Caterers, village halls and households need spare seats that come out for a meal, a garden party or a concert and otherwise stand in a cupboard. They need a folding chair for one adult, with a backrest, that one person can carry, open and close without tools or instruction. It lives indoors and out: rain, sun on dark surfaces, wet grass, hard floors. Halls set their rows at 500 mm centres. People perch on the front of the seat, lean back hard and put a foot on whatever is low enough. The chair must stay shut while it is carried.

We are a general furniture maker. We have woodworking, upholstery, plastics moulding of several kinds, presswork, tube and sheet working, welding and finishing lines. Suppliers of castings, extrusions, textiles, springs and fasteners are close by.

| Item | Target or limit |
|---|---|
| Volume | 200,000 a year |
| Sitter | 110 kg (1,080 N), also near the front or rear of the seat |
| Perching | no tipping with 600 N, 60 mm behind the front edge |
| Leaning back | 400 N, up to the top edge |
| Foot on any low member | 500 N |
| Height of the seat's front edge | 420 to 500 mm |
| Seat width and depth | each at least 380 mm |
| Overall width | at most 480 mm, for the rows |
| Folded | at most 1,300 mm long, 90 mm thick |
| Mass | at most 5.5 kg |
| Room for the carrying hand | at least 110 x 28 mm |
| Force to fold | at most 50 N at the seat's front edge |
| Safety standard | EN 581, parts 1 and 2 |
| Factory cost | at most €12 |

---

**Where the 480 mm goes**

I design for 1,200 N on the seat, the 110 kg sitter plus a tenth for sitting down carelessly. The awkward cases are at the ends: near the front almost everything stands on the front feet, near the rear mostly on the rear feet.

Width is the first fight. The obvious folding chair has legs that cross like scissors. Crossing legs must pass beside each other, which costs another tube and spacer on each side, about 28 mm. I keep the rear legs directly behind the uprights instead and hang them on a four-bar linkage. Each side then holds a link, a leg, a spacer and a seat rail, 55 mm from the link's outer face to the seat. Even with all 480 mm used, that leaves 370 mm for the seat; crossing legs would leave about 314. Rails under the panel would give back some 37 mm, but would put 30 mm of rail beneath 40 mm of panel in the folded stack. The seat as drawn is 355 mm wide between the rails and 392 at its front corners, where the rails have ended, so it misses the 380 and can't stay so. For 380 the panel must lap over the rails with thin lips, 355 + 2 x 13 = 381 mm, and rise by their thickness near the rear pivots, where the rails' tops are level with the sitting face. The lips' stiffness and fit have to be worked out.

**Four pivots and two stops**

Link and upright join at A, link and rear leg at B, rail and rear leg at C, rail and upright at D. A and D are 476 and 434 mm above the upright's lower end; B and C are 491 and 417 mm up the rear leg. To fold nearly flat, the two routes round the linkage must be about equal: 106 + 74 = 180 mm against 42 + 136 = 178 mm.

The seat swings 106.5° about D. Folded, it stands between the uprights with its front edge below the backrest, so it adds nothing to the length, and the rear legs stop against the front feet. Open, the legs spread 42.4°, and saddles on top of the rear legs meet the backs of the uprights. With the sitter at the front each saddle takes about 810 N, and at mid-seat about 450 N, so weight holds the chair open without a latch. About 397 mm behind the front edge the saddle load falls to nothing, and further back it reverses. A seat 417 mm deep would reach 20 mm past that point and could fold under someone, so I stop it at 387 mm, 10 mm short. At the edge itself the saddles still carry little; there only friction, which wears, and the sitter's lean, which pushes the uprights onto the saddles, help them. That is too little, so the linkage must move the point of no load further back. The model that follows lacks the lips over the rails, a shallower backrest, rear feet and a no-load point set further back, a snap at the folded stop, wider rivet holes in the seat and drain holes in the feet, and waits for all of them before release.

**The frame**

With 1,200 N near the front, each front foot carries 600 N. The upright leans 26°, so 262 N acts across it, 450 mm from D: 118 Nm. A 25 x 1.2 mm tube has a section modulus of 510 mm³, which gives 230 MPa against 355 for S355 steel. A 22 mm tube would see 305 MPa, too near yield for a chair that people drop into. Aluminium of the same size would see the same 230 MPa, above the yield of common 6063 tube, and would lose strength at the welds; a thicker one works against the €12. So steel it is, with the same stock for the rear legs, where 500 N at a foot gives only about 130 MPa.

A 16 x 1.2 mm cross tube ties each pair of legs. A 500 N foot at mid-length gives 130 MPa with the ends held by the welds, and 260 even if they gave like hinges.

The rails are 15 x 30 x 1 mm flat tube, bent 13°. A straight rail through C and D would stand 45 mm forward at its front end when folded. Two 20 x 15 x 1.2 mm crossbars carry the panel. The front one butts between the rails, flush with their undersides; the rear one lies under them, 30 mm ahead of C, to leave the panel a full wall behind its groove. With the load on the rear edge that bends each rail by about 21 Nm, or 32 MPa. Because the seat overhangs the front bar, that bar takes about 1,400 N. Taken at the ribs this makes 700 N x (181 − 78) mm = 72 Nm, or 213 MPa.

The links are 18 x 3 mm strip, pulled with 1,270 N. Their middles step out 3 mm to clear the rivet head at D. That offset adds bending, for about 165 MPa in all against 235.

Tubes are sawn and jig-drilled, cross tubes are coped with hole saws, and links come from a progressive die. The frames are MIG welded in jigs that pin the pivot holes, then powder coated 80 µm thick, so every pivot hole is 6.5 mm for a 6.2 mm rivet shoulder.

**Two hollow panels**

Plywood would need sealing for wet grass. A ribbed single skin, injection moulded, is possible at this volume, but needs a heavier tool and press and leaves open ribs underneath. I choose extrusion blow moulding in HDPE: a closed box with 2.2 mm walls, smooth to carry and cheap in material. It serves both mass and cost.

The seat is 40 mm thick. Six flutes run front to rear underneath and fuse to the top skin as ribs. Grooves take the crossbars, so the ribs are shallow where they bear and blow thicker there. Black HDPE grows in the sun, so the four blind rivets pass through 7 mm holes, with 1.1 mm of float each way.

The backrest slides 98 mm down over both uprights. Blow pins form its sockets, so leaning load goes into the plastic that wraps each tube and two blind rivets only stop it lifting off. Its front is hollowed to 65 mm behind the uprights' axes for the sitter's back. That bow sets the folded thickness; 90 mm would cut the hollow to about 34 mm. I chose the back, but the brief sets the thickness, so the hollow must shrink to that. The pinched skin round the sockets and the grip recess have to be refitted to the flatter bow.

**Staying shut**

A catch would be one more thing to find and release. I use friction at the link pivots: a glass-filled nylon washer saddles the tube, and a disc spring presses on it under the link. At an estimated 640 N of squeeze, with friction of 0.3 and 0.2, each pivot drags 640 x (0.3 x 4.2 + 0.2 x 4.1) = 1.3 Nm. Through the linkage that is about 3.9 Nm at the seat's hinge, against an estimated 0.7 Nm from the weight when the chair stands folded on its rear feet. A soft washer would wind up like a spring and push the legs out again; a hard one slips.

**Small pieces and assembly**

One hard TPE foot serves all four legs: its crowned sole suits both the 26° and the 16.5° lean. Feet and the PP saddle caps snap into the tubes by a pip that also sets their direction. Rivets, washers, disc springs, nylon spacers and tube plugs are bought.

Weld and coat the front, rear and seat frames. Fit feet, caps and plugs. Rivet the seat frame to the rear frame at C, then the front frame at D. With the frames swung open, rivet the links over their washers and springs. Fix the seat from below, slide on the backrest and rivet it.

**Check against the brief**

- Volume, 200,000: not shown. All are series processes, but cycle times, and with them the number of moulds and welding jigs, have to be worked out.
- Sitter: to be tested, once the no-load point lies further back. The tubes stay at or below about 230 MPa in my sums, with an estimated 300 at a rail's weld when the load is at the rear, but the seat's ribs blow thin, an estimated 1.5 mm at the bars and under 1 mm at their deepest. Section the first mouldings and proof-load the front, and the rear edge, where the saddles carry least. The welds of both crossbars need a fatigue test.
- Perching: met. The seat's edge is about 40 mm ahead of the front feet, so the load falls 20 mm behind them. Anyone sitting on the last 40 mm can tip it.
- Leaning back: to be tested at the sockets, and missed for tipping, as the top edge lies behind the rear feet: 400 N x 825 mm = 330 Nm, against about 320 from the chair and a sitter 210 mm behind the front edge, feet braced on the floor. The rear feet must stand further back; how far has to be worked out with the linkage. The uprights see 200 N x 393 mm = 79 Nm at the saddles, 154 MPa.
- Foot on a low member: met, 260 MPa at worst against 355.
- Front edge height: met, 460 mm; the dish falls to about 420.
- Seat depth: met, 387 mm or more. Seat width: missed, 355 mm between the rails, until the lips are added.
- Overall width: met, 465 mm over the links.
- Folded length: met, 1,148 mm. Folded thickness: missed, 121 mm; the backrest must be flatter.
- Mass: met. The nominal figure is 4.5 kg, but steel at 3.4 kg and plastics at about 1.4 put it nearer 4.8.
- Hand room: met, 126 x 32 mm.
- Folding force: to be tested; I estimate 36 N, and 43 with tight pivots. The snap adds its push only at the end of the swing, where friction takes 3.9 Nm / 0.23 m = 17 N; together they must stay within the 50.
- Staying shut: to be tested on a new chair, and missed for a worn one. The disc springs have only 0.45 mm of travel, so rivet shoulders need close tolerances, and a worn chair held flat by one frame may sag open. A snap at the folded stop, one that yields to the pull that opens the chair, must back up the friction. Where it grips and how hard it pushes have to be worked out.
- EN 581: to be tested. Tube ends are closed, but the folding legs need a finger-trap check, and the standard's own loads must first go through my sums.
- Outdoors: missed in the sun. The seat's rivets stand 206 mm from its middle, where 50 K of warming makes HDPE outgrow steel by about 1.4 mm, so their holes must be wider. Rain that enters at the pivots collects in the hollow feet, so these need drain holes. Grip and sinking on wet grass, and marks on hard floors, are to be tested.
- Cost: not costed; material, machine time and labour have to be priced against the €12. Welded steel tube, one leg stock, blown panels, one foot for four legs and standard bought parts serve it.

Two smaller risks remain: the feet may creep under the tube ends, and the caps grip the bore lightly and depend on their pips. The tube ends' 6 MPa must be set against the TPE's creep data, and the caps need a pull-out test.

design.py (build123d, millimetres) builds the pieces and their assembly, and ends with product, the parts list, where each made piece names the folder of its shop programs. Its other words: bodies: what moves as one, the first standing still; joins: how the copies of a body hold; joints: a tree, each at 0 in the pose drawn; holds_by: the pair that keeps a setting, or hand, or load; flexible: thin and springy; stops: copies that meet at the end of a range; loops: pins that close a linkage; order: each copy with the way it comes from, and how far; show: about six seconds of the product at work; stands: false if it is held, hung or bolted down; seat: steadied by a rider; carries: the load of its use; yearly: how many are made in a year; spec: the ratings, loads, sizes and flows of such a product.

FILE: design.py
"""Folding chair with blow-moulded seat and backrest, folded. Its rear faces -y."""
import cmath
import math

from build123d import *


# Legs and cross tubes
LEG_D, LEG_WALL = 25, 1.2
LEG_X = 212  # middle of the chair to the axis of a leg
UPRIGHT_Z, UPRIGHT_L = 137, 866  # its end in the backrest
REAR_L, REAR_B = 557, 491  # rear leg: length, and pivot B above its lower end
REAR_LEAN = 1.5  # folded, it rests against the front foot
CROSS_D, CROSS_WALL, CROSS_L = 16, 1.2, 406
FRONT_CROSS, REAR_CROSS = 184, 187  # above the lower ends of the legs
VENT_D, VENT_X = 3, 100  # under each cross tube, where a foot on the rung bends it least

# Pivots, as complex numbers y + zj. A: link on upright, B: link on rear leg, C: rail on rear leg, D: rail on upright
A, B, BC = 613j, -35 + 513j, 74
C = B - BC * cmath.rect(1, math.radians(90 + REAR_LEAN))
D = 571j  # behind the link
OPEN = 106.5  # the seat's swing
PIVOT_D, PIVOT_HOLE = 6.2, 6.5  # shoulder of the rivets; the powder takes up half of the play
HEAD_D, HEAD_H, CLINCH_D, CLINCH_H = 12, 1.7, 7.5, 1.1  # the rivets as clinched
TAIL_D, TAIL_BORE = 5, 3.5  # the tail stands 3 out of its washer, and is rolled tight against the shoulder
WASHER_D, WASHER_BORE, WASHER_T = 10, 5.3, 1  # ISO 7089 M5
SPACER_D, SPACER_BORE, SPACER_T = 12, 6.4, 3  # between leg and rail
END_PLAY = 0.7  # at C and D; the powder takes 0.3 of it
LINK_GAP = 2  # between leg and link, for a friction washer and its disc spring
FRICTION_D, FRICTION_BORE, FRICTION_T = 16, 6.4, 0.95  # hard, so it doesn't wind up; its drag keeps the chair folded
COLLAR_D, COLLAR_H = 8, 0.5  # centres the disc spring
DISC_D, DISC_BORE, DISC_T, DISC_FREE = 16, 8.2, 0.7, 1.15  # DIN 2093; with the powder, pressed in 0.34: 640 N and 1.3 Nm a pivot

# Link
LINK_L, LINK_W, LINK_T = abs(A - B), 18, 3
JOG_AT, JOG_H, JOG_ANGLE, JOG_R = 11, 3, 20, 3

# Seat frame, about pivot D
RAIL_W, RAIL_H, RAIL_WALL, BOX_CORNER = 15, 30, 1, 2
RAIL_X = LEG_X - LEG_D / 2 - SPACER_T - END_PLAY / 2 - RAIL_W / 2
RAIL_Y, RAIL_FRONT, RAIL_TAIL = 3, 180, 22  # the tail lies beyond pivot C
RAIL_BEND, RAIL_R = 13, 300
BAR_W, BAR_H, BAR_WALL = 20, 15, 1.2  # crossbars: the front one welded between the rails, the rear one under them
BAR_FRONT, BAR_REAR = 30, 30  # from the rail's front end, and ahead of pivot C
FIX_X, FIX_D, FIX_SPREAD = 161, 4.8, 14  # blind rivets through the bars, whose legs spread inside the seat
FIX_HOLE, FIX_FLOAT = 5.2, 7  # in the bar, and in the seat, which grows with the heat

# Both blow mouldings
WALL = 2.2

# Seat, about pivot D
SEAT_FRONT, SEAT_REAR, WAVE_H, WAVE_HALF = 230, -157, 6, 140  # further back, a sitter would unload the saddles
SEAT_HALF, EAR_HALF, EAR_Z = 177.5, 196, 185
CORNER_R, NOSE_R, EDGE_R, NOOK_R = 34, 13, 6, 3
SEAT_Y, SEAT_BOW_R = -22, 1850
SEAT_T = RAIL_Y + RAIL_H / 2 - SEAT_Y  # the underside is level with the rails' at the front
UNDER_Z, UNDER_R = 135, 1450  # where it starts to curve
NECK_D, NECK_DEPTH = 11, 14  # blow hole in the rear edge, too small for a finger
DISH = 8
SEAT_STATIONS = (0, 12, 24, 36, 50, 75, 110, 160, 210)  # across the sitting face
POMMEL_H, POMMEL_HALF, POMMEL_L = 5, 110, 190
DENT_H, DENT_HALF, DENT_L = 7, 36, 95
GROOVE_PLAY, GROOVE_DRAFT, GROOVE_R, ROOF_R = 3, 30, 8, 3  # for the crossbars, where the ribs are shallow and blow thick
FLUTES, FLUTE_PITCH, FLUTE_Z, FLUTE_L, FLUTE_W = 6, 52, 30, 320, 5  # hollow ribs underneath, across both crossbars
FLUTE_DRAFT, FLUTE_TILT, FLUTE_RISE, FLUTE_FLOOR_R, FLUTE_R = 18, 4.5, 12, 3, 3.5
FLUTE_WELD, FLUTE_BEAD = 3.5, 0.3  # both skins fuse along a flute's floor, and leave a bead inside

# Backrest, about the middle of its lower edge
BACK_Z, BACK_H = 905, 243
SLEEVE = 14.8  # axis of the upright to the outside of its sleeve
CROWN_R, SHOULDER_R, HEM_R = 600, 130, 4.5
FRONT_BOW = 65
FRONT_R = (LEG_X**2 + FRONT_BOW**2 - SLEEVE**2) / (2 * (FRONT_BOW + SLEEVE))  # touches both sleeves
REAR_BOW, REAR_R, REAR_TILT = 102, 340, 1.5
STEP_X, STEP_DRAFT, STEP_R, STEP_ROOT_R = 203, 8, 7, 2
FLAT_H, FLAT_END = 100, (-44, 172)  # the flat behind each sleeve, and where it runs out
SLOT_L, SLOT_W, SLOT_Z, SLOT_R = 126, 32, 190, 6
EYE_X, EYE_R, WAIST_R, WAIST_ANGLE, FLARE_R, FLARE_ANGLE = 61, 34, 70, 34, 150, 46  # outline of the recess
RECESS_Z, RECESS_TILT, RECESS_REACH, RECESS_DRAFT, RECESS_R = 66, 4.5, 29, 45, 6  # its lip is a crease
LABEL_W, LABEL_H, LABEL_Z, LABEL_DEPTH, LABEL_R = 98, 44, 121, 1.5, 6
SOCKET_D, SOCKET_LEAD, SOCKET_SPARE = 25.3, 0.4, 0.3  # moulded on the two blow pins, which squeeze the sleeves to size
PINCH_X, PINCH_Y, PINCH_H = 193.5, -4, 110  # the front skin is pinched round each socket and over its end
PINCH_DRAFT, PINCH_R, PINCH_LIP = 40, 3, 6
POP_Z, POP_D, POP_BULB = 62, 4, 5.8  # ISO 15979 blind rivets
POP_HOLE, POP_CLEAR = 4.3, 5  # in the upright before its powder, and in the backrest

# Feet, caps and plugs
FOOT_H, SOLE_ANGLE, SOLE_R, SOLE_T, SOLE_EDGE_R = 18, 22.5, 90, 3, 1.5  # the crowned sole suits both legs' slants
CAP_H, SADDLE_R, SADDLE_T, SADDLE_EDGE_R = 32, 13.5, 2.5, 0.5  # CAP_H: before the saddle is cut
PLUG_L, PLUG_DRAFT, FOOT_WALL, CAP_WALL = 26, 0.8, 2.4, 1.6  # shanks
RIB_Z, RIB_W, RIB_H = (2, 6, 10), 2, 0.5
FOOT_GRIP, PLUG_GRIP = 0.24, 0.04  # over the bore, a side: the elastic feet, and the hard caps and plugs
PIP_Z, PIP_D, PIP_HOLE, PIP_H = 23.5, 3.5, 4.5, 0.65  # locks each foot and cap in its leg, the right way round
TONGUE_L, TONGUE_W, TONGUE_GAP = 12, 5, 1.5  # carries the pip
END_T, END_L, END_WALL = 2, 12, 2.5

ON_BASE = (Align.CENTER, Align.CENTER, Align.MIN)


def at(pivot, x=0):
    return Vector(x, pivot.real, pivot.imag)


def opened():
    """Pivots B and C of the open chair, with the uprights kept still."""
    c = D + (C - D) * cmath.rect(1, math.radians(-OPEN))
    corner = math.acos((LINK_L**2 + abs(c - A) ** 2 - BC**2) / (2 * LINK_L * abs(c - A)))
    return A + cmath.rect(LINK_L, cmath.phase(c - A) - corner), c


B_OPEN, C_OPEN = opened()
SPREAD = math.pi / 2 - cmath.phase(B_OPEN - C_OPEN)  # between the open legs
SADDLE_Z = REAR_B - REAR_L + (SADDLE_R - LEG_D / 2 - B_OPEN.real) / math.sin(SPREAD)

LINK_SHOULDER = LINK_T + LINK_GAP + LEG_D
SEAT_SHOULDER = LEG_D + SPACER_T + RAIL_W + END_PLAY
RAIL_WAY = cmath.rect(1, math.radians(-90 - RAIL_BEND))
RAIL_KNEE = C - D - RAIL_WAY * (C.real - RAIL_Y) / RAIL_WAY.real
RAIL_END = Pos(at(C - D + RAIL_TAIL * RAIL_WAY)) * Rot(-RAIL_BEND, 0, 0)
RAIL_ENDS = (RAIL_END, Pos(0, RAIL_Y, RAIL_FRONT) * Rot(180, 0, 0))
BARS = (Pos(0, RAIL_Y + (RAIL_H - BAR_H) / 2, RAIL_FRONT - BAR_FRONT),
        Pos(at(C - D)) * Rot(-RAIL_BEND, 0, 0) * Pos(0, (RAIL_H + BAR_H) / 2, BAR_REAR))
UPRIGHT_PIVOTS = (A.imag - UPRIGHT_Z, D.imag - UPRIGHT_Z)
UPRIGHT_HOLES = ((PIP_HOLE, PIP_Z), (POP_HOLE, BACK_Z + POP_Z - UPRIGHT_Z))
REAR_PIVOTS = (REAR_B, REAR_B - BC)
REAR_HOLES = ((PIP_HOLE, PIP_Z), (PIP_HOLE, REAR_L - PIP_Z))
SOCKET_DEPTH = UPRIGHT_Z + UPRIGHT_L - BACK_Z
BAR_L, FRONT_BAR_L = 2 * (RAIL_X + RAIL_W / 2 - END_T), 2 * RAIL_X - RAIL_W
FIXINGS = [bar * Pos(x, -BAR_H / 2, 0) * Rot(-90, 0, 0) for bar in BARS for x in (-FIX_X, FIX_X)]


def sharp(part):
    """The edges at which two faces meet at an angle."""
    normals = {}
    for face in part.faces():
        for edge in face.edges():
            normals.setdefault(edge, []).append(face.normal_at(edge @ 0.5))
    return ShapeList(e for e, n in normals.items() if n[0].get_angle(n[-1]) > 5)


def leg_tube(length, pivots, wall_holes):
    """Pivot holes through both walls, and (diameter, z) holes in the wall toward +y."""
    with BuildPart() as leg:
        with BuildSketch():
            Circle(LEG_D / 2)
            Circle(LEG_D / 2 - LEG_WALL, mode=Mode.SUBTRACT)
        extrude(amount=length)
        with Locations(*[Pos(0, 0, z) * Rot(0, 90, 0) for z in pivots]):
            Hole(PIVOT_HOLE / 2, LEG_D)
        for diameter, z in wall_holes:
            with Locations(Pos(0, LEG_D / 2, z) * Rot(-90, 0, 0)):
                Cylinder(diameter / 2, LEG_D, mode=Mode.SUBTRACT)
    return leg.part


def make_upright():
    return leg_tube(UPRIGHT_L, UPRIGHT_PIVOTS, UPRIGHT_HOLES)


def make_rear_leg():
    return leg_tube(REAR_L, REAR_PIVOTS, REAR_HOLES)


def make_cross_tube():
    with BuildPart() as tube:
        with BuildSketch(Plane.YZ):
            Circle(CROSS_D / 2)
            Circle(CROSS_D / 2 - CROSS_WALL, mode=Mode.SUBTRACT)
        extrude(amount=CROSS_L / 2, both=True)
        with GridLocations(2 * LEG_X, 0, 2, 1):  # coped to the legs
            Hole(LEG_D / 2, CROSS_D)
        with Locations((VENT_X, 0, -CROSS_D / 2)):
            Hole(VENT_D / 2, CROSS_D / 2)
    return tube.part


def make_seat_rail():
    with BuildPart() as rail:
        with BuildLine() as path:
            FilletPolyline((0, RAIL_Y, RAIL_FRONT), at(RAIL_KNEE), RAIL_END.position, radius=RAIL_R)
        with BuildSketch(Plane.XY.offset(RAIL_FRONT)), Locations((0, RAIL_Y)):
            RectangleRounded(RAIL_W, RAIL_H, BOX_CORNER)
            offset(amount=-RAIL_WALL, mode=Mode.SUBTRACT)
        sweep(path=path.wire())
        with Locations(*[Pos(at(p - D)) * Rot(0, 90, 0) for p in (C, D)]):
            Hole(PIVOT_HOLE / 2, RAIL_W)
    return rail.part


def bar_tube(length):
    with BuildPart() as bar:
        with BuildSketch(Plane.YZ):
            RectangleRounded(BAR_H, BAR_W, BOX_CORNER)
            offset(amount=-BAR_WALL, mode=Mode.SUBTRACT)
        extrude(amount=length / 2, both=True)
        with Locations(Rot(90, 0, 0)), GridLocations(2 * FIX_X, 0, 2, 1):
            Hole(FIX_HOLE / 2, BAR_H)
    return bar.part


def make_crossbar():
    return bar_tube(BAR_L)


def make_front_crossbar():
    return bar_tube(FRONT_BAR_L)


def make_link():
    run = JOG_H / math.tan(math.radians(JOG_ANGLE))
    knee = JOG_AT + (JOG_R + LINK_T / 2) * math.tan(math.radians(JOG_ANGLE / 2))
    half = [(-LINK_W, LINK_T / 2), (knee, LINK_T / 2), (knee + run, LINK_T / 2 + JOG_H)]
    with BuildPart() as link:
        with BuildSketch(Plane.XZ):
            with BuildLine():
                FilletPolyline(*half, *[(LINK_L - x, z) for x, z in half[::-1]], radius=JOG_R + LINK_T / 2)
                offset(amount=LINK_T / 2)
            make_face()
        extrude(amount=LINK_W, both=True)
        with BuildSketch(), Locations((LINK_L / 2, 0)):
            SlotCenterToCenter(LINK_L, LINK_W)
            with GridLocations(LINK_L, 0, 2, 1):
                Circle(PIVOT_HOLE / 2, mode=Mode.SUBTRACT)
        extrude(amount=LINK_W, mode=Mode.INTERSECT)
    return link.part


def fade(distance, reach):
    return (1 + math.cos(math.pi * min(abs(distance) / reach, 1))) / 2


def seat_side(z):
    """y of the sitting face along the seat's sides."""
    return SEAT_Y - (EAR_Z - z) ** 2 / (2 * SEAT_BOW_R)


def seat_top(x, z):
    """y of the sitting face: dished, with a pommel at the front and a drain dent at the rear."""
    pommel = POMMEL_H * fade(x, POMMEL_HALF) * fade(z - SEAT_FRONT, POMMEL_L)
    dent = DENT_H * fade(x, DENT_HALF) * fade(z - SEAT_REAR, DENT_L)
    return seat_side(z) + DISH * (1 - (x / SEAT_HALF) ** 2) - pommel + dent


def seat_underside(skin):
    """Side view of all that lies above the underside, which is grooved for both crossbars."""
    with BuildSketch() as groove:
        roof, half = -BAR_H / 2 - skin, BAR_W / 2 + GROOVE_PLAY + skin * math.tan(math.radians(45 - GROOVE_DRAFT / 2))
        mouth = half + SEAT_T * math.tan(math.radians(GROOVE_DRAFT))
        Polygon((roof, half), (roof, -half), (roof + SEAT_T, -mouth), (roof + SEAT_T, mouth), align=None)
        fillet(groove.vertices().group_by(Axis.X)[0], ROOF_R + skin)
    with BuildSketch() as side:
        with BuildLine():
            flat = Line((SEAT_Y + SEAT_T - skin, 2 * SEAT_FRONT), (SEAT_Y + SEAT_T - skin, UNDER_Z))
            bow = JernArc(flat @ 1, flat % 1, UNDER_R - skin, -15)
            Polyline(bow @ 1, (-100, (bow @ 1).Y), (-100, 2 * SEAT_FRONT), flat @ 0)
        make_face()
        for bar in BARS:
            with Locations(Pos(bar.position.Y, bar.position.Z) * Rot(0, 0, bar.orientation.X)):
                add(groove.sketch, mode=Mode.SUBTRACT)
            corners = side.vertices().filter_by(lambda v: abs(v.Y - bar.position.Z) < mouth).sort_by(Axis.Y)
            fillet([corners[0], corners[-1]], GROOVE_R - skin)
    return side.sketch


def seat_slab(depth):
    """All that lies more than depth under the sitting face."""
    across = sorted({s * x for x in SEAT_STATIONS for s in (-1, 1)})
    with BuildPart() as slab:
        for z in range(SEAT_REAR - 15, SEAT_FRONT + 40, 30):
            with BuildSketch(Plane.XY.offset(z)):
                with BuildLine():
                    top = Spline(*[(x, seat_top(x, z) + depth) for x in across])
                    Polyline(top @ 1, (across[-1], SEAT_T), (across[0], SEAT_T), top @ 0)
                make_face()
        loft()
    return slab.part


def seat_flutes(skin):
    grow = 2 * skin / math.cos(math.radians(FLUTE_DRAFT))
    with BuildPart() as flutes:
        for k in range(FLUTES):
            x = (k - (FLUTES - 1) / 2) * FLUTE_PITCH
            with BuildSketch(Plane((x, seat_top(x, FLUTE_Z) - FLUTE_RISE, FLUTE_Z), (1, 0, 0), Vector(0, 1, 0).rotate(Axis.X, -FLUTE_TILT))):
                SlotOverall(FLUTE_L + grow, FLUTE_W + grow, rotation=90)
        extrude(amount=SEAT_T + 20, taper=-FLUTE_DRAFT)
        add(seat_slab(FLUTE_WELD - skin - (FLUTE_BEAD if skin else 0)), mode=Mode.INTERSECT)
        fillet(sharp(flutes.part).filter_by(lambda e: e.center().Y < seat_side(e.center().Z) + SEAT_T / 2), FLUTE_FLOOR_R + skin)
    return flutes.part


def seat_form(skin=0):
    """The seat's outer form, or with skin = WALL the room inside it."""
    side, ear, front, rear, nook = SEAT_HALF - skin, EAR_HALF - skin, SEAT_FRONT - skin, SEAT_REAR + skin, EAR_Z + skin
    with BuildPart() as form:
        add(seat_slab(skin))
        with BuildSketch(Plane.YZ):
            add(seat_underside(skin))
        extrude(amount=250, both=True, mode=Mode.INTERSECT)
        with BuildSketch(Plane.XZ):
            with BuildLine():
                FilletPolyline((ear, nook), (side, nook), (side, rear), (-side, rear), (-side, nook), (-ear, nook),
                               radius=(NOOK_R + skin, CORNER_R - skin, CORNER_R - skin, NOOK_R + skin))
                mirror(FilletPolyline((ear, nook), (ear, front), (WAVE_HALF, front), radius=CORNER_R - skin), Plane.YZ)
                Spline((-WAVE_HALF, front), (0, front + WAVE_H), (WAVE_HALF, front), tangents=((1, 0), (1, 0)))
            make_face()
        extrude(amount=100, both=True, mode=Mode.INTERSECT)
        nose = form.edges().filter_by(lambda e: e.center().Z > nook + 5 and abs((e % 0.5).Y) < 0.9)
        fillet(nose, NOSE_R - skin)
        fillet(sharp(form.part), EDGE_R - skin)
        add(seat_flutes(skin), mode=Mode.SUBTRACT)
        fillet(sharp(form.part).filter_by(lambda e: e.center().Y > seat_top(e.center().X, e.center().Z) + 2 * WALL), FLUTE_R - skin)
    return form.part


SEAT_NECK = Vector(0, seat_top(0, SEAT_REAR) + NECK_DEPTH, SEAT_REAR)


def make_seat():
    with BuildPart() as seat:
        add(seat_form())
        add(seat_form(WALL), mode=Mode.SUBTRACT)
        with Locations(SEAT_NECK):
            Hole(NECK_D / 2 - WALL, 2 * WALL)
        with Locations(*FIXINGS):
            Hole(FIX_FLOAT / 2, 2 * WALL)
    return seat.part


def rear_bow(depth, tilt=0):
    """The cylinder of the backrest's rear face, set in by depth and tilted about the foot of the recess."""
    place = Pos(0, -REAR_BOW, 0) * Rot(-REAR_TILT, 0, 0) * Pos(0, 0, RECESS_Z) * Rot(-tilt, 0, 0) * Pos(0, REAR_R, 0)
    with BuildPart() as bow, Locations(place):
        Cylinder(REAR_R - depth, 4 * BACK_H, rotation=(0, 0, 90))
    return bow.part


def sleeve_flats(skin):
    with BuildPart() as notch:
        with BuildSketch(Plane.YZ):
            with BuildLine():
                flat = Line((skin - SLEEVE, -10), (skin - SLEEVE, FLAT_H))
                run_out = TangentArc(flat @ 1, (FLAT_END[0] + skin, FLAT_END[1]), tangent=(0, 1))
                Polyline(run_out @ 1, (-REAR_BOW, FLAT_END[1]), (-REAR_BOW, -10), flat @ 0)
            make_face()
        extrude(amount=LEG_X + LEG_D)
        split(bisect_by=Plane((STEP_X - skin, -SLEEVE, 0), z_dir=Vector(1, 0, 0).rotate(Axis.Z, -STEP_DRAFT)))
        fillet(notch.faces().sort_by(Axis.X)[0].edges().filter_by(lambda e: e.center().Y > FLAT_END[0]), STEP_ROOT_R + skin)
        mirror(about=Plane.YZ)
    return notch.part


def socket_pinches(skin):
    """The two dents in the front in which the sleeves stand."""
    grow = skin * math.tan(math.radians(45 - PINCH_DRAFT / 2))
    with BuildPart() as pinch:
        with BuildSketch(Plane.XZ.offset(skin - PINCH_Y)), Locations((PINCH_X - SLEEVE, 0)):
            RectangleRounded(2 * (SLEEVE + grow), 2 * (PINCH_H + grow), 2 * PINCH_R + grow)
        extrude(amount=-2 * SLEEVE, taper=-PINCH_DRAFT)
        fillet(pinch.faces().sort_by(Axis.Y)[0].edges(), PINCH_R + skin)
        mirror(about=Plane.YZ)
    return pinch.part


def sleeves(skin):
    """Each is a neck of the moulding, and ends in a cone that seats the upright. Their inside is the shape of the blow pins."""
    radius, lead = (SOCKET_D / 2, SOCKET_LEAD) if skin else (SLEEVE, 0)
    top = SOCKET_DEPTH + SOCKET_SPARE + (radius - LEG_D / 2) * math.tan(math.pi / 8)
    with BuildPart() as sleeve:
        with BuildSketch(Plane.XZ):
            Polygon((0, 0), (radius + lead, 0), (radius, 2 * SOCKET_LEAD), (radius, top), (0, top + radius), align=None)
        revolve()
    return [Pos(x, 0, 0) * sleeve.part for x in (-LEG_X, LEG_X)]


def grip_recess(skin):
    """Waisted, deepest round the slot, fading out downward."""
    with BuildPart() as recess:
        grow = skin / math.cos(math.radians(RECESS_DRAFT))
        with BuildSketch(Plane.XZ.offset(REAR_BOW)):
            with BuildLine():
                eye = CenterArc((EYE_X, SLOT_Z), EYE_R + grow, 90, -90 - WAIST_ANGLE)
                waist = JernArc(eye @ 1, eye % 1, WAIST_R - grow, WAIST_ANGLE)
                flare = JernArc(waist @ 1, waist % 1, FLARE_R - grow, FLARE_ANGLE)
                Polyline(flare @ 1, (0, (flare @ 1).Y), (0, (eye @ 0).Y), eye @ 0)
            make_face()
            mirror(about=Plane.YZ)
        extrude(amount=RECESS_REACH, dir=(0, 1, 0))
        draft(recess.faces().filter_by(Axis.Y, reverse=True), Plane.XZ.offset(REAR_BOW), -RECESS_DRAFT)
        add(rear_bow(skin, RECESS_TILT), mode=Mode.SUBTRACT)
        floor = recess.faces().filter_by(GeomType.CYLINDER)[0]
        fillet(floor.edges().filter_by(lambda e: e.center().Z > RECESS_Z), RECESS_R + skin)
    return recess.part


def label_field(skin):
    with BuildPart() as label:
        with BuildSketch(Plane.XZ.offset(REAR_BOW)), Locations((0, LABEL_Z)):
            Rectangle(LABEL_W + 2 * skin, LABEL_H + 2 * skin)
        extrude(amount=-RECESS_REACH)
        add(rear_bow(skin + LABEL_DEPTH, RECESS_TILT), mode=Mode.SUBTRACT)
        fillet(label.faces().filter_by(GeomType.CYLINDER)[0].edges(), LABEL_R + skin)
    return label.part

def on_slot(edge, skin):
    p = edge @ 0.5
    return math.hypot(max(abs(p.X) - (SLOT_L - SLOT_W) / 2, 0), p.Z - SLOT_Z) < SLOT_W / 2 + skin + 0.1

def backrest_form(skin=0):
    """The backrest's outer form, or with skin = WALL the room inside it."""
    with BuildPart() as form:
        with BuildSketch(Plane.XZ) as arch:
            with Locations((0, BACK_H - CROWN_R)):
                Circle(CROWN_R - skin)
            with Locations((0, skin)):
                Rectangle(2 * (LEG_X + SLEEVE - skin), BACK_H, align=(Align.CENTER, Align.MIN), mode=Mode.INTERSECT)
            fillet(arch.vertices().filter_by(lambda v: v.Y > FLAT_H and abs(v.X) > LEG_X), SHOULDER_R - skin)
        extrude(amount=2 * REAR_BOW, both=True)
        add(rear_bow(skin), mode=Mode.INTERSECT)
        with Locations((0, FRONT_R - FRONT_BOW, 0)):
            Cylinder(FRONT_R + skin, 4 * BACK_H, rotation=(0, 0, 90), mode=Mode.SUBTRACT)
        fillet(sharp(form.part).filter_by(lambda e: e.center().Z > 2 * HEM_R), SLEEVE - skin)
        add(sleeve_flats(skin), mode=Mode.SUBTRACT)
        fillet(sharp(form.part).filter_by(lambda e: e.center().Z > 2 * HEM_R), STEP_R - skin)
        add(socket_pinches(skin), mode=Mode.SUBTRACT)
        fillet(sharp(form.part).filter_by(lambda e: e.center().Z > 2 * HEM_R), PINCH_LIP - skin)
        fillet(sharp(form.part), HEM_R - skin)
        add(sleeves(skin))
        add(grip_recess(skin), mode=Mode.SUBTRACT)
        with BuildSketch(Plane.XZ), Locations((0, SLOT_Z)):
            SlotOverall(SLOT_L + 2 * skin, SLOT_W + 2 * skin)
        extrude(amount=REAR_BOW, mode=Mode.SUBTRACT)
        fillet(sharp(form.part).filter_by(lambda e: on_slot(e, skin)), SLOT_R - skin)
        add(label_field(skin), mode=Mode.SUBTRACT)
    return form.part


def make_backrest():
    with BuildPart() as back:
        add(backrest_form())
        add(backrest_form(WALL), mode=Mode.SUBTRACT)
        with BuildSketch(Plane.XZ), Locations((-LEG_X, POP_Z), (LEG_X, POP_Z)):
            Circle(POP_CLEAR / 2)
        extrude(amount=LEG_D, mode=Mode.SUBTRACT)
    return back.part


def leg_shank(grip):
    """The ribbed shank of a foot or cap, from z = 0 down, with its pip toward +y."""
    crest = LEG_D / 2 - LEG_WALL + grip
    root = crest - RIB_H
    ribs = [p for z in RIB_Z for p in ((root, 1 - z), (crest, -z), (crest, -z - RIB_W), (root, -z - RIB_W - 1))]
    with BuildPart() as shank:
        with BuildSketch(Plane.XZ):
            Polygon((0, 0), (root, 0), *ribs, (root - 0.5, -PLUG_L), (0, -PLUG_L), align=None)
        revolve()
        with Locations(Pos(0, LEG_D / 2 - LEG_WALL - 2, -PIP_Z) * Rot(-90, 0, 0)):
            Cylinder(PIP_D / 2, 2 + PIP_H, align=ON_BASE)
        chamfer(shank.faces().filter_by(Axis.Y).sort_by(Axis.Y)[-1].edges(), PIP_H / 2)
    return shank.part


def plug_core(height, wall):
    with BuildPart() as core:
        with BuildSketch(Plane.XY.offset(-PLUG_L)):
            Circle(LEG_D / 2 - LEG_WALL - RIB_H - wall)
        extrude(amount=PLUG_L + height, taper=PLUG_DRAFT)
    return core.part


def make_foot():
    """Sole toward +z, its toe toward +y."""
    crown = Pos(0, 0, FOOT_H) * Rot(SOLE_ANGLE, 0, 0) * Pos(0, 0, -SOLE_R) * Rot(90, 0, 0)
    with BuildPart() as core:
        add(plug_core(2 * FOOT_H, FOOT_WALL))
        with Locations(crown):
            Sphere(SOLE_R - SOLE_T, rotation=(0, 0, 180), mode=Mode.INTERSECT)
    with BuildPart() as foot:
        with BuildSketch():
            Circle(LEG_D / 2)
        extrude(amount=2 * FOOT_H, taper=PLUG_DRAFT)
        with Locations(crown):
            Sphere(SOLE_R, rotation=(0, 0, 180), mode=Mode.INTERSECT)
        fillet(foot.faces().filter_by(GeomType.SPHERE).edges(), SOLE_EDGE_R)
        add(leg_shank(FOOT_GRIP), rotation=(0, 0, 180))
        add(core.part, mode=Mode.SUBTRACT)
    return foot.part


def make_cap():
    """Its saddle lies on the upright when the chair is open."""
    saddle = Pos(0, 0, SADDLE_Z) * Rot(math.degrees(SPREAD), 0, 0)
    with BuildPart() as core:
        add(plug_core(CAP_H, CAP_WALL))
        with Locations(saddle):
            Cylinder(SADDLE_R + SADDLE_T, 4 * CAP_H, mode=Mode.SUBTRACT)
    with BuildPart() as cap:
        with BuildSketch():
            Circle(LEG_D / 2)
        extrude(amount=CAP_H, taper=PLUG_DRAFT)
        with Locations(saddle):
            Cylinder(SADDLE_R, 4 * CAP_H, mode=Mode.SUBTRACT)
        fillet(cap.faces().filter_by(GeomType.CYLINDER).edges(), SADDLE_EDGE_R)
        add(leg_shank(PLUG_GRIP))
        add(core.part, mode=Mode.SUBTRACT)
        with BuildSketch(Plane.XZ), Locations((0, -PLUG_L)), GridLocations(TONGUE_W + TONGUE_GAP, 0, 2, 1):
            SlotOverall(2 * TONGUE_L, TONGUE_GAP, rotation=90)
        extrude(amount=-LEG_D, mode=Mode.SUBTRACT)
    return cap.part


def make_friction_washer():
    """Its saddle lies on the leg, whose crown is at z = 0, so only the flat face rubs, on the disc spring."""
    with BuildPart() as washer:
        with BuildSketch(Plane.XY.offset(FRICTION_T)):
            Circle(FRICTION_D / 2)
        extrude(amount=-LEG_D / 2)
        with Locations((0, 0, FRICTION_T)):
            Cylinder(COLLAR_D / 2, COLLAR_H, align=ON_BASE)
        Hole(FRICTION_BORE / 2)
        with Locations(Pos(0, 0, -LEG_D / 2) * Rot(0, 90, 0)):
            Cylinder(LEG_D / 2, LEG_D, mode=Mode.SUBTRACT)
    return washer.part.solids().sort_by(Axis.Z)[-1]


def make_disc_spring():
    """At its free height. The inner rim, at z = 0, rubs on the friction washer; the outer rim turns with the link."""
    with BuildPart() as disc:
        with BuildSketch(Plane.XZ):
            Polygon((DISC_BORE / 2, 0), (DISC_D / 2, DISC_FREE - DISC_T), (DISC_D / 2, DISC_FREE), (DISC_BORE / 2, DISC_T), align=None)
        revolve()
    return disc.part


def make_plug(width, height, wall):
    with BuildPart() as plug:
        with BuildSketch():
            RectangleRounded(width, height, BOX_CORNER)
        extrude(amount=-END_T)
        with BuildSketch():
            RectangleRounded(width, height, BOX_CORNER)
            offset(amount=PLUG_GRIP - wall)
            RectangleRounded(width - 2 * END_WALL, height - 2 * END_WALL, 1, mode=Mode.SUBTRACT)
        extrude(amount=END_L)
    return plug.part


def make_rivet(shoulder):
    """Semi-tubular, as clinched over its washer; the head bears on z = 0."""
    grip = shoulder + WASHER_T
    with BuildPart() as rivet:
        with BuildSketch(Plane.XZ):
            with BuildLine():
                dome = TangentArc((0, HEAD_H), (HEAD_D / 2, 0.5), tangent=(1, 0))
                shank = Polyline(dome @ 1, (HEAD_D / 2, 0), (PIVOT_D / 2, 0), (PIVOT_D / 2, -shoulder),
                                 (TAIL_D / 2, -shoulder), (TAIL_D / 2, -grip), (CLINCH_D / 2, -grip))
                roll = ThreePointArc(shank @ 1, ((CLINCH_D + TAIL_BORE) / 4, -grip - CLINCH_H), (TAIL_BORE / 2, -grip))
                Polyline(roll @ 1, (TAIL_BORE / 2, -shoulder), (0, 1 - shoulder), dome @ 0)
            make_face()
        revolve()
    return rivet.part


def make_blind_rivet(diameter, grip, bulb):
    """As set; the head bears on z = 0."""
    with BuildPart() as rivet:
        with BuildSketch(Plane.XZ):
            with BuildLine():
                dome = RadiusArc((1.1, 1.3), (diameter, 0), 2 * diameter)
                Polyline(dome @ 1, (diameter / 2, 0), (diameter / 2, -grip), (bulb / 2, -grip), (bulb / 2, -grip - 2), (1.1, -grip - 3), dome @ 0)
            make_face()
        revolve()
    return rivet.part


def make_ring(diameter, bore, thickness):
    with BuildPart() as ring:
        Cylinder(diameter / 2, thickness, align=ON_BASE)
        Hole(bore / 2)
    return ring.part


if __name__ == "__main__":
    upright, rear_leg, cross_tube, rail, crossbar = make_upright(), make_rear_leg(), make_cross_tube(), make_seat_rail(), make_crossbar()
    link, foot, cap, friction_washer, disc_spring = make_link(), make_foot(), make_cap(), make_friction_washer(), make_disc_spring()
    rail_plug, bar_plug = make_plug(RAIL_W, RAIL_H, RAIL_WALL), make_plug(BAR_W, BAR_H, BAR_WALL)
    washer, spacer = make_ring(WASHER_D, WASHER_BORE, WASHER_T), make_ring(SPACER_D, SPACER_BORE, SPACER_T)
    link_rivet, seat_rivet = make_rivet(LINK_SHOULDER), make_rivet(SEAT_SHOULDER)
    back_rivet = make_blind_rivet(POP_D, SLEEVE - LEG_D / 2 + LEG_WALL + 0.4, POP_BULB)
    bar_rivet = make_blind_rivet(FIX_D, BAR_H + WALL, FIX_SPREAD)

    sides = (-1, 1)
    front = Pos(0, 0, UPRIGHT_Z)
    rear = Pos(at(B)) * Rot(REAR_LEAN, 0, 0) * Pos(0, 0, -REAR_B)
    seat = Pos(at(D))
    outside, inside = LEG_X + LEG_D / 2, LEG_X - LEG_D / 2

    def pivots(x, *points):
        return [Pos(at(p, s * x)) * Rot(0, s * 90, 0) for p in points for s in sides]

    assembly = Compound(children=[
        *[front * Pos(s * LEG_X, 0, 0) * Rot(0, 0, 180) * upright for s in sides],  # Upright
        *[rear * Pos(s * LEG_X, 0, 0) * rear_leg for s in sides],  # Rear leg
        front * Pos(0, 0, FRONT_CROSS) * cross_tube,  # Cross tube-1
        rear * Pos(0, 0, REAR_CROSS) * cross_tube,  # Cross tube-2
        *[front * Pos(s * LEG_X, 0, 0) * Rot(0, 180, 0) * foot for s in sides],  # Foot
        *[rear * Pos(s * LEG_X, 0, 0) * Rot(180, 0, 0) * foot for s in sides],  # Foot
        *[rear * Pos(s * LEG_X, 0, REAR_L) * cap for s in sides],  # Buffer cap
        *[seat * Pos(s * RAIL_X, 0, 0) * rail for s in sides],  # Seat rail
        *[seat * Pos(s * RAIL_X, 0, 0) * end * rail_plug for end in RAIL_ENDS for s in sides],  # Rail plug
        seat * BARS[0] * make_front_crossbar(),  # Front crossbar-1
        seat * BARS[1] * crossbar,  # Crossbar-1
        *[seat * BARS[1] * Pos(s * BAR_L / 2, 0, 0) * Rot(0, -s * 90, 0) * bar_plug for s in sides],  # Crossbar plug
        seat * make_seat(),  # Seat-1
        *[seat * fixing * Pos(0, 0, BAR_H) * bar_rivet for fixing in FIXINGS],  # Crossbar rivet
        Pos(0, 0, BACK_Z) * make_backrest(),  # Backrest-1
        *[Pos(s * LEG_X, -SLEEVE, BACK_Z + POP_Z) * Rot(90, 0, 0) * back_rivet for s in sides],  # Backrest rivet
        *[Plane(at(A, s * (outside + LINK_GAP)), at(B - A), (s, 0, 0)).location * link for s in sides],  # Link
        *[place * friction_washer for place in pivots(outside, A)],  # Friction washer
        *[rear * Pos(s * outside, 0, REAR_B) * Rot(0, s * 90, 0) * friction_washer for s in sides],  # Friction washer
        *[place * disc_spring for place in pivots(outside + LINK_GAP - DISC_FREE, A, B)],  # Disc spring
        *[place * spacer for place in pivots(inside - SPACER_T, D, C)],  # Spacer
        *[place * washer for place in pivots(inside - WASHER_T, A, B)],  # Washer
        *[place * washer for place in pivots(outside - SEAT_SHOULDER - WASHER_T, D, C)],  # Washer
        *[place * link_rivet for place in pivots(inside + LINK_SHOULDER, A, B)],  # Link rivet
        *[place * seat_rivet for place in pivots(outside, D, C)],  # Seat rivet
    ])


def both(piece, first=1):
    return [f"{piece}-{first}", f"{piece}-{first + 1}"]


def four(piece):
    return both(piece) + both(piece, 3)


def made(name, material, finish):
    return {name: {"folder": name.lower().replace(" ", "_"), "material": material, "finish": finish}}


def rivet(name):
    return {"bought": name, "material": "steel", "finish": "zinc steel", "set": True}


def riveted(piece, first, washer):
    """A pivot's left and right rivet, and the washers on their tails."""
    return [step for copy, ring, out, back in zip(both(piece, first), both("Washer", washer), (LEFT, RIGHT), (RIGHT, LEFT))
            for step in ({"put": [ring], "from": back, "travel": 2}, {"put": [copy], "from": out, "travel": 60})]


STEEL, STRIP, POWDER, BLACK = "structural steel S355", "mild steel S235", "#2a2a2c paint", "#1b1b1c plastic"
LEFT, RIGHT = [-1, 0, 0], [1, 0, 0]
LEG_UP = at(B - C).normalized()
CROSSBARS = ["Front crossbar-1", "Crossbar-1"]

product = {
    "name": "Folding chair",
    "yearly": 200000,
    "pieces": {
        **made("Upright", STEEL, POWDER), **made("Rear leg", STEEL, POWDER), **made("Cross tube", STEEL, POWDER),
        **made("Seat rail", STEEL, POWDER), **made("Crossbar", STEEL, POWDER), **made("Front crossbar", STEEL, POWDER),
        **made("Link", STRIP, POWDER),
        **made("Seat", "HDPE", BLACK), **made("Backrest", "HDPE", BLACK),
        **made("Foot", "TPE", BLACK),  # a hard grade, about 45 Shore D
        **made("Buffer cap", "PP", BLACK),
        **made("Friction washer", "PA6-GF30", BLACK),
        "Disc spring": {"bought": f"disc spring DIN 2093 {DISC_D} x {DISC_BORE} x {DISC_T}, free height {DISC_FREE}, zinc flake",
                        "material": "spring steel", "finish": "zinc steel", "flexible": True},
        "Rail plug": {"bought": "ribbed tube insert 30 x 15", "material": "LDPE", "finish": BLACK},
        "Crossbar plug": {"bought": "ribbed tube insert 20 x 15", "material": "LDPE", "finish": BLACK},
        "Link rivet": rivet(f"semi-tubular shoulder rivet {PIVOT_D} x {LINK_SHOULDER}, tail {TAIL_D} x 4"),
        "Seat rivet": rivet(f"semi-tubular shoulder rivet {PIVOT_D} x {SEAT_SHOULDER}, tail {TAIL_D} x 4"),
        "Backrest rivet": rivet("blind rivet ISO 15979 4 x 8"),
        "Crossbar rivet": rivet("load-spreading blind rivet 4.8 x 30"),
        "Spacer": {"bought": "nylon spacer 6.4 x 12 x 3", "material": "PA6", "finish": "white plastic"},
        "Washer": {"bought": "ISO7089 M5"},
    },
    "bodies": {
        "rear frame": [*both("Rear leg"), "Cross tube-2", *both("Foot", 3), *both("Buffer cap")],
        "seat": ["Seat-1", *both("Seat rail"), *CROSSBARS, *four("Rail plug"), *both("Crossbar plug"), *four("Crossbar rivet")],
        "front frame": [*both("Upright"), "Cross tube-1", *both("Foot"), "Backrest-1", *both("Backrest rivet"), *both("Link rivet"),
                        *both("Friction washer"), *both("Washer"), *both("Seat rivet"), *both("Spacer"), *both("Washer", 5)],
        "left link": ["Link-1", "Disc spring-1", "Disc spring-3"],
        "right link": ["Link-2", "Disc spring-2", "Disc spring-4"],
    },
    "joins": [
        *[[leg, "Cross tube-1", "weld"] for leg in both("Upright")],  # all MIG, in jigs that pin the pivot holes; beads left out
        *[[leg, "Cross tube-2", "weld"] for leg in both("Rear leg")],
        *[[rail, bar, "weld"] for rail in both("Seat rail") for bar in CROSSBARS],
        *[[foot, leg, "snap"] for foot, leg in zip(four("Foot"), both("Upright") + both("Rear leg"))],
        *[[cap, leg, "snap"] for cap, leg in zip(both("Buffer cap"), both("Rear leg"))],
        *[[plug, rail, "press"] for plug, rail in zip(four("Rail plug"), 2 * both("Seat rail"))],
        *[[plug, "Crossbar-1", "press"] for plug in both("Crossbar plug")],
    ],
    "joints": [  # the three hinges without a range don't turn all round: they follow the seat through the loops
        {"name": "rear pivot", "type": "hinge", "on": "rear frame", "moves": "seat", "at": at(C), "axis": RIGHT},
        {"name": "unfold", "type": "hinge", "on": "seat", "moves": "front frame", "at": at(D), "axis": RIGHT, "range": [0, OPEN],
         "holds_by": ["Friction washer-1", "Disc spring-1"]},  # all four washers share the friction
        {"name": "left link", "type": "hinge", "on": "front frame", "moves": "left link", "at": at(A, -LEG_X), "axis": RIGHT},
        {"name": "right link", "type": "hinge", "on": "front frame", "moves": "right link", "at": at(A, LEG_X), "axis": RIGHT},
    ],
    "loops": [
        {"between": ["left link", "rear frame"], "at": at(B, -LEG_X), "axis": RIGHT},
        {"between": ["right link", "rear frame"], "at": at(B, LEG_X), "axis": RIGHT},
    ],
    "stops": [
        *[{"joint": "unfold", "at": OPEN, "between": pair} for pair in zip(both("Buffer cap"), both("Upright"))],
        *[{"joint": "unfold", "at": 0, "between": pair} for pair in zip(both("Rear leg"), both("Foot"))],
    ],
    "order": [
        {"put": ["Cross tube-2"]},
        {"put": ["Rear leg-1"], "from": LEFT, "travel": 30},
        {"put": ["Rear leg-2"], "from": RIGHT, "travel": 30},
        {"put": both("Foot", 3), "from": -LEG_UP, "travel": 30},
        {"put": both("Buffer cap"), "from": LEG_UP, "travel": 30},
        {"group": "seat frame", "steps": [
            {"put": ["Seat rail-1"]},
            {"put": CROSSBARS, "from": [0, 1, 0], "travel": 30},
            {"put": ["Seat rail-2"], "from": [0, -1, 0], "travel": 30},
            {"put": both("Rail plug"), "from": at(RAIL_WAY), "travel": 20},
            {"put": both("Rail plug", 3), "from": [0, 0, 1], "travel": 20},
            {"put": ["Crossbar plug-1"], "from": LEFT, "travel": 20},
            {"put": ["Crossbar plug-2"], "from": RIGHT, "travel": 20}]},
        {"put": ["@seat frame"], "from": [0, 1, 0], "travel": 80},
        {"put": both("Spacer", 3), "from": [0, -1, 0], "travel": 40},
        *riveted("Seat rivet", 3, 7),
        {"group": "front frame", "steps": [
            {"put": ["Cross tube-1"]},
            {"put": ["Upright-1"], "from": LEFT, "travel": 30},
            {"put": ["Upright-2"], "from": RIGHT, "travel": 30},
            {"put": both("Foot"), "from": [0, 0, -1], "travel": 30}]},
        {"put": ["@front frame"], "from": [0, 1, 0], "travel": 80},
        {"put": both("Spacer"), "from": [0, 1, 0], "travel": 40},
        *riveted("Seat rivet", 1, 5),
        {"put": ["Friction washer-1", "Friction washer-3"], "from": LEFT, "travel": 20},
        {"put": ["Disc spring-1", "Disc spring-3"], "from": LEFT, "travel": 20},
        {"put": ["Link-1"], "from": LEFT, "travel": 20},
        {"put": ["Friction washer-2", "Friction washer-4"], "from": RIGHT, "travel": 20},
        {"put": ["Disc spring-2", "Disc spring-4"], "from": RIGHT, "travel": 20},
        {"put": ["Link-2"], "from": RIGHT, "travel": 20},
        # The links are riveted with the frames swung open, so that washers and anvil reach the tails
        *riveted("Link rivet", 1, 1),
        *riveted("Link rivet", 3, 3),
        {"put": ["Seat-1"], "from": [0, -1, 0], "travel": 100},
        {"put": both("Crossbar rivet"), "from": [0, 1, 0], "travel": 40},
        {"put": both("Crossbar rivet", 3), "from": at(RAIL_WAY * 1j), "travel": 40},
        {"put": ["Backrest-1"], "from": [0, 0, 1], "travel": 120},
        {"put": both("Backrest rivet"), "from": [0, -1, 0], "travel": 20},
    ],
    "show": [{"move": {"unfold": OPEN}, "seconds": 2.5}, {"move": {"unfold": OPEN}, "seconds": 1}, {"move": {"unfold": 0}, "seconds": 2.5}],
    "stands": False,  # folded, it is held upright by its slot or leant on a wall; open, it stands on four feet
    "spec": {"size": [460, None, 1145], "grams": 4500, "use": "indoor, outdoor"},
    "carries": [{"on": ["Seat-1"], "newtons": 1200}],  # a sitter on the open chair; folded, a load on the seat's edge only opens it
}
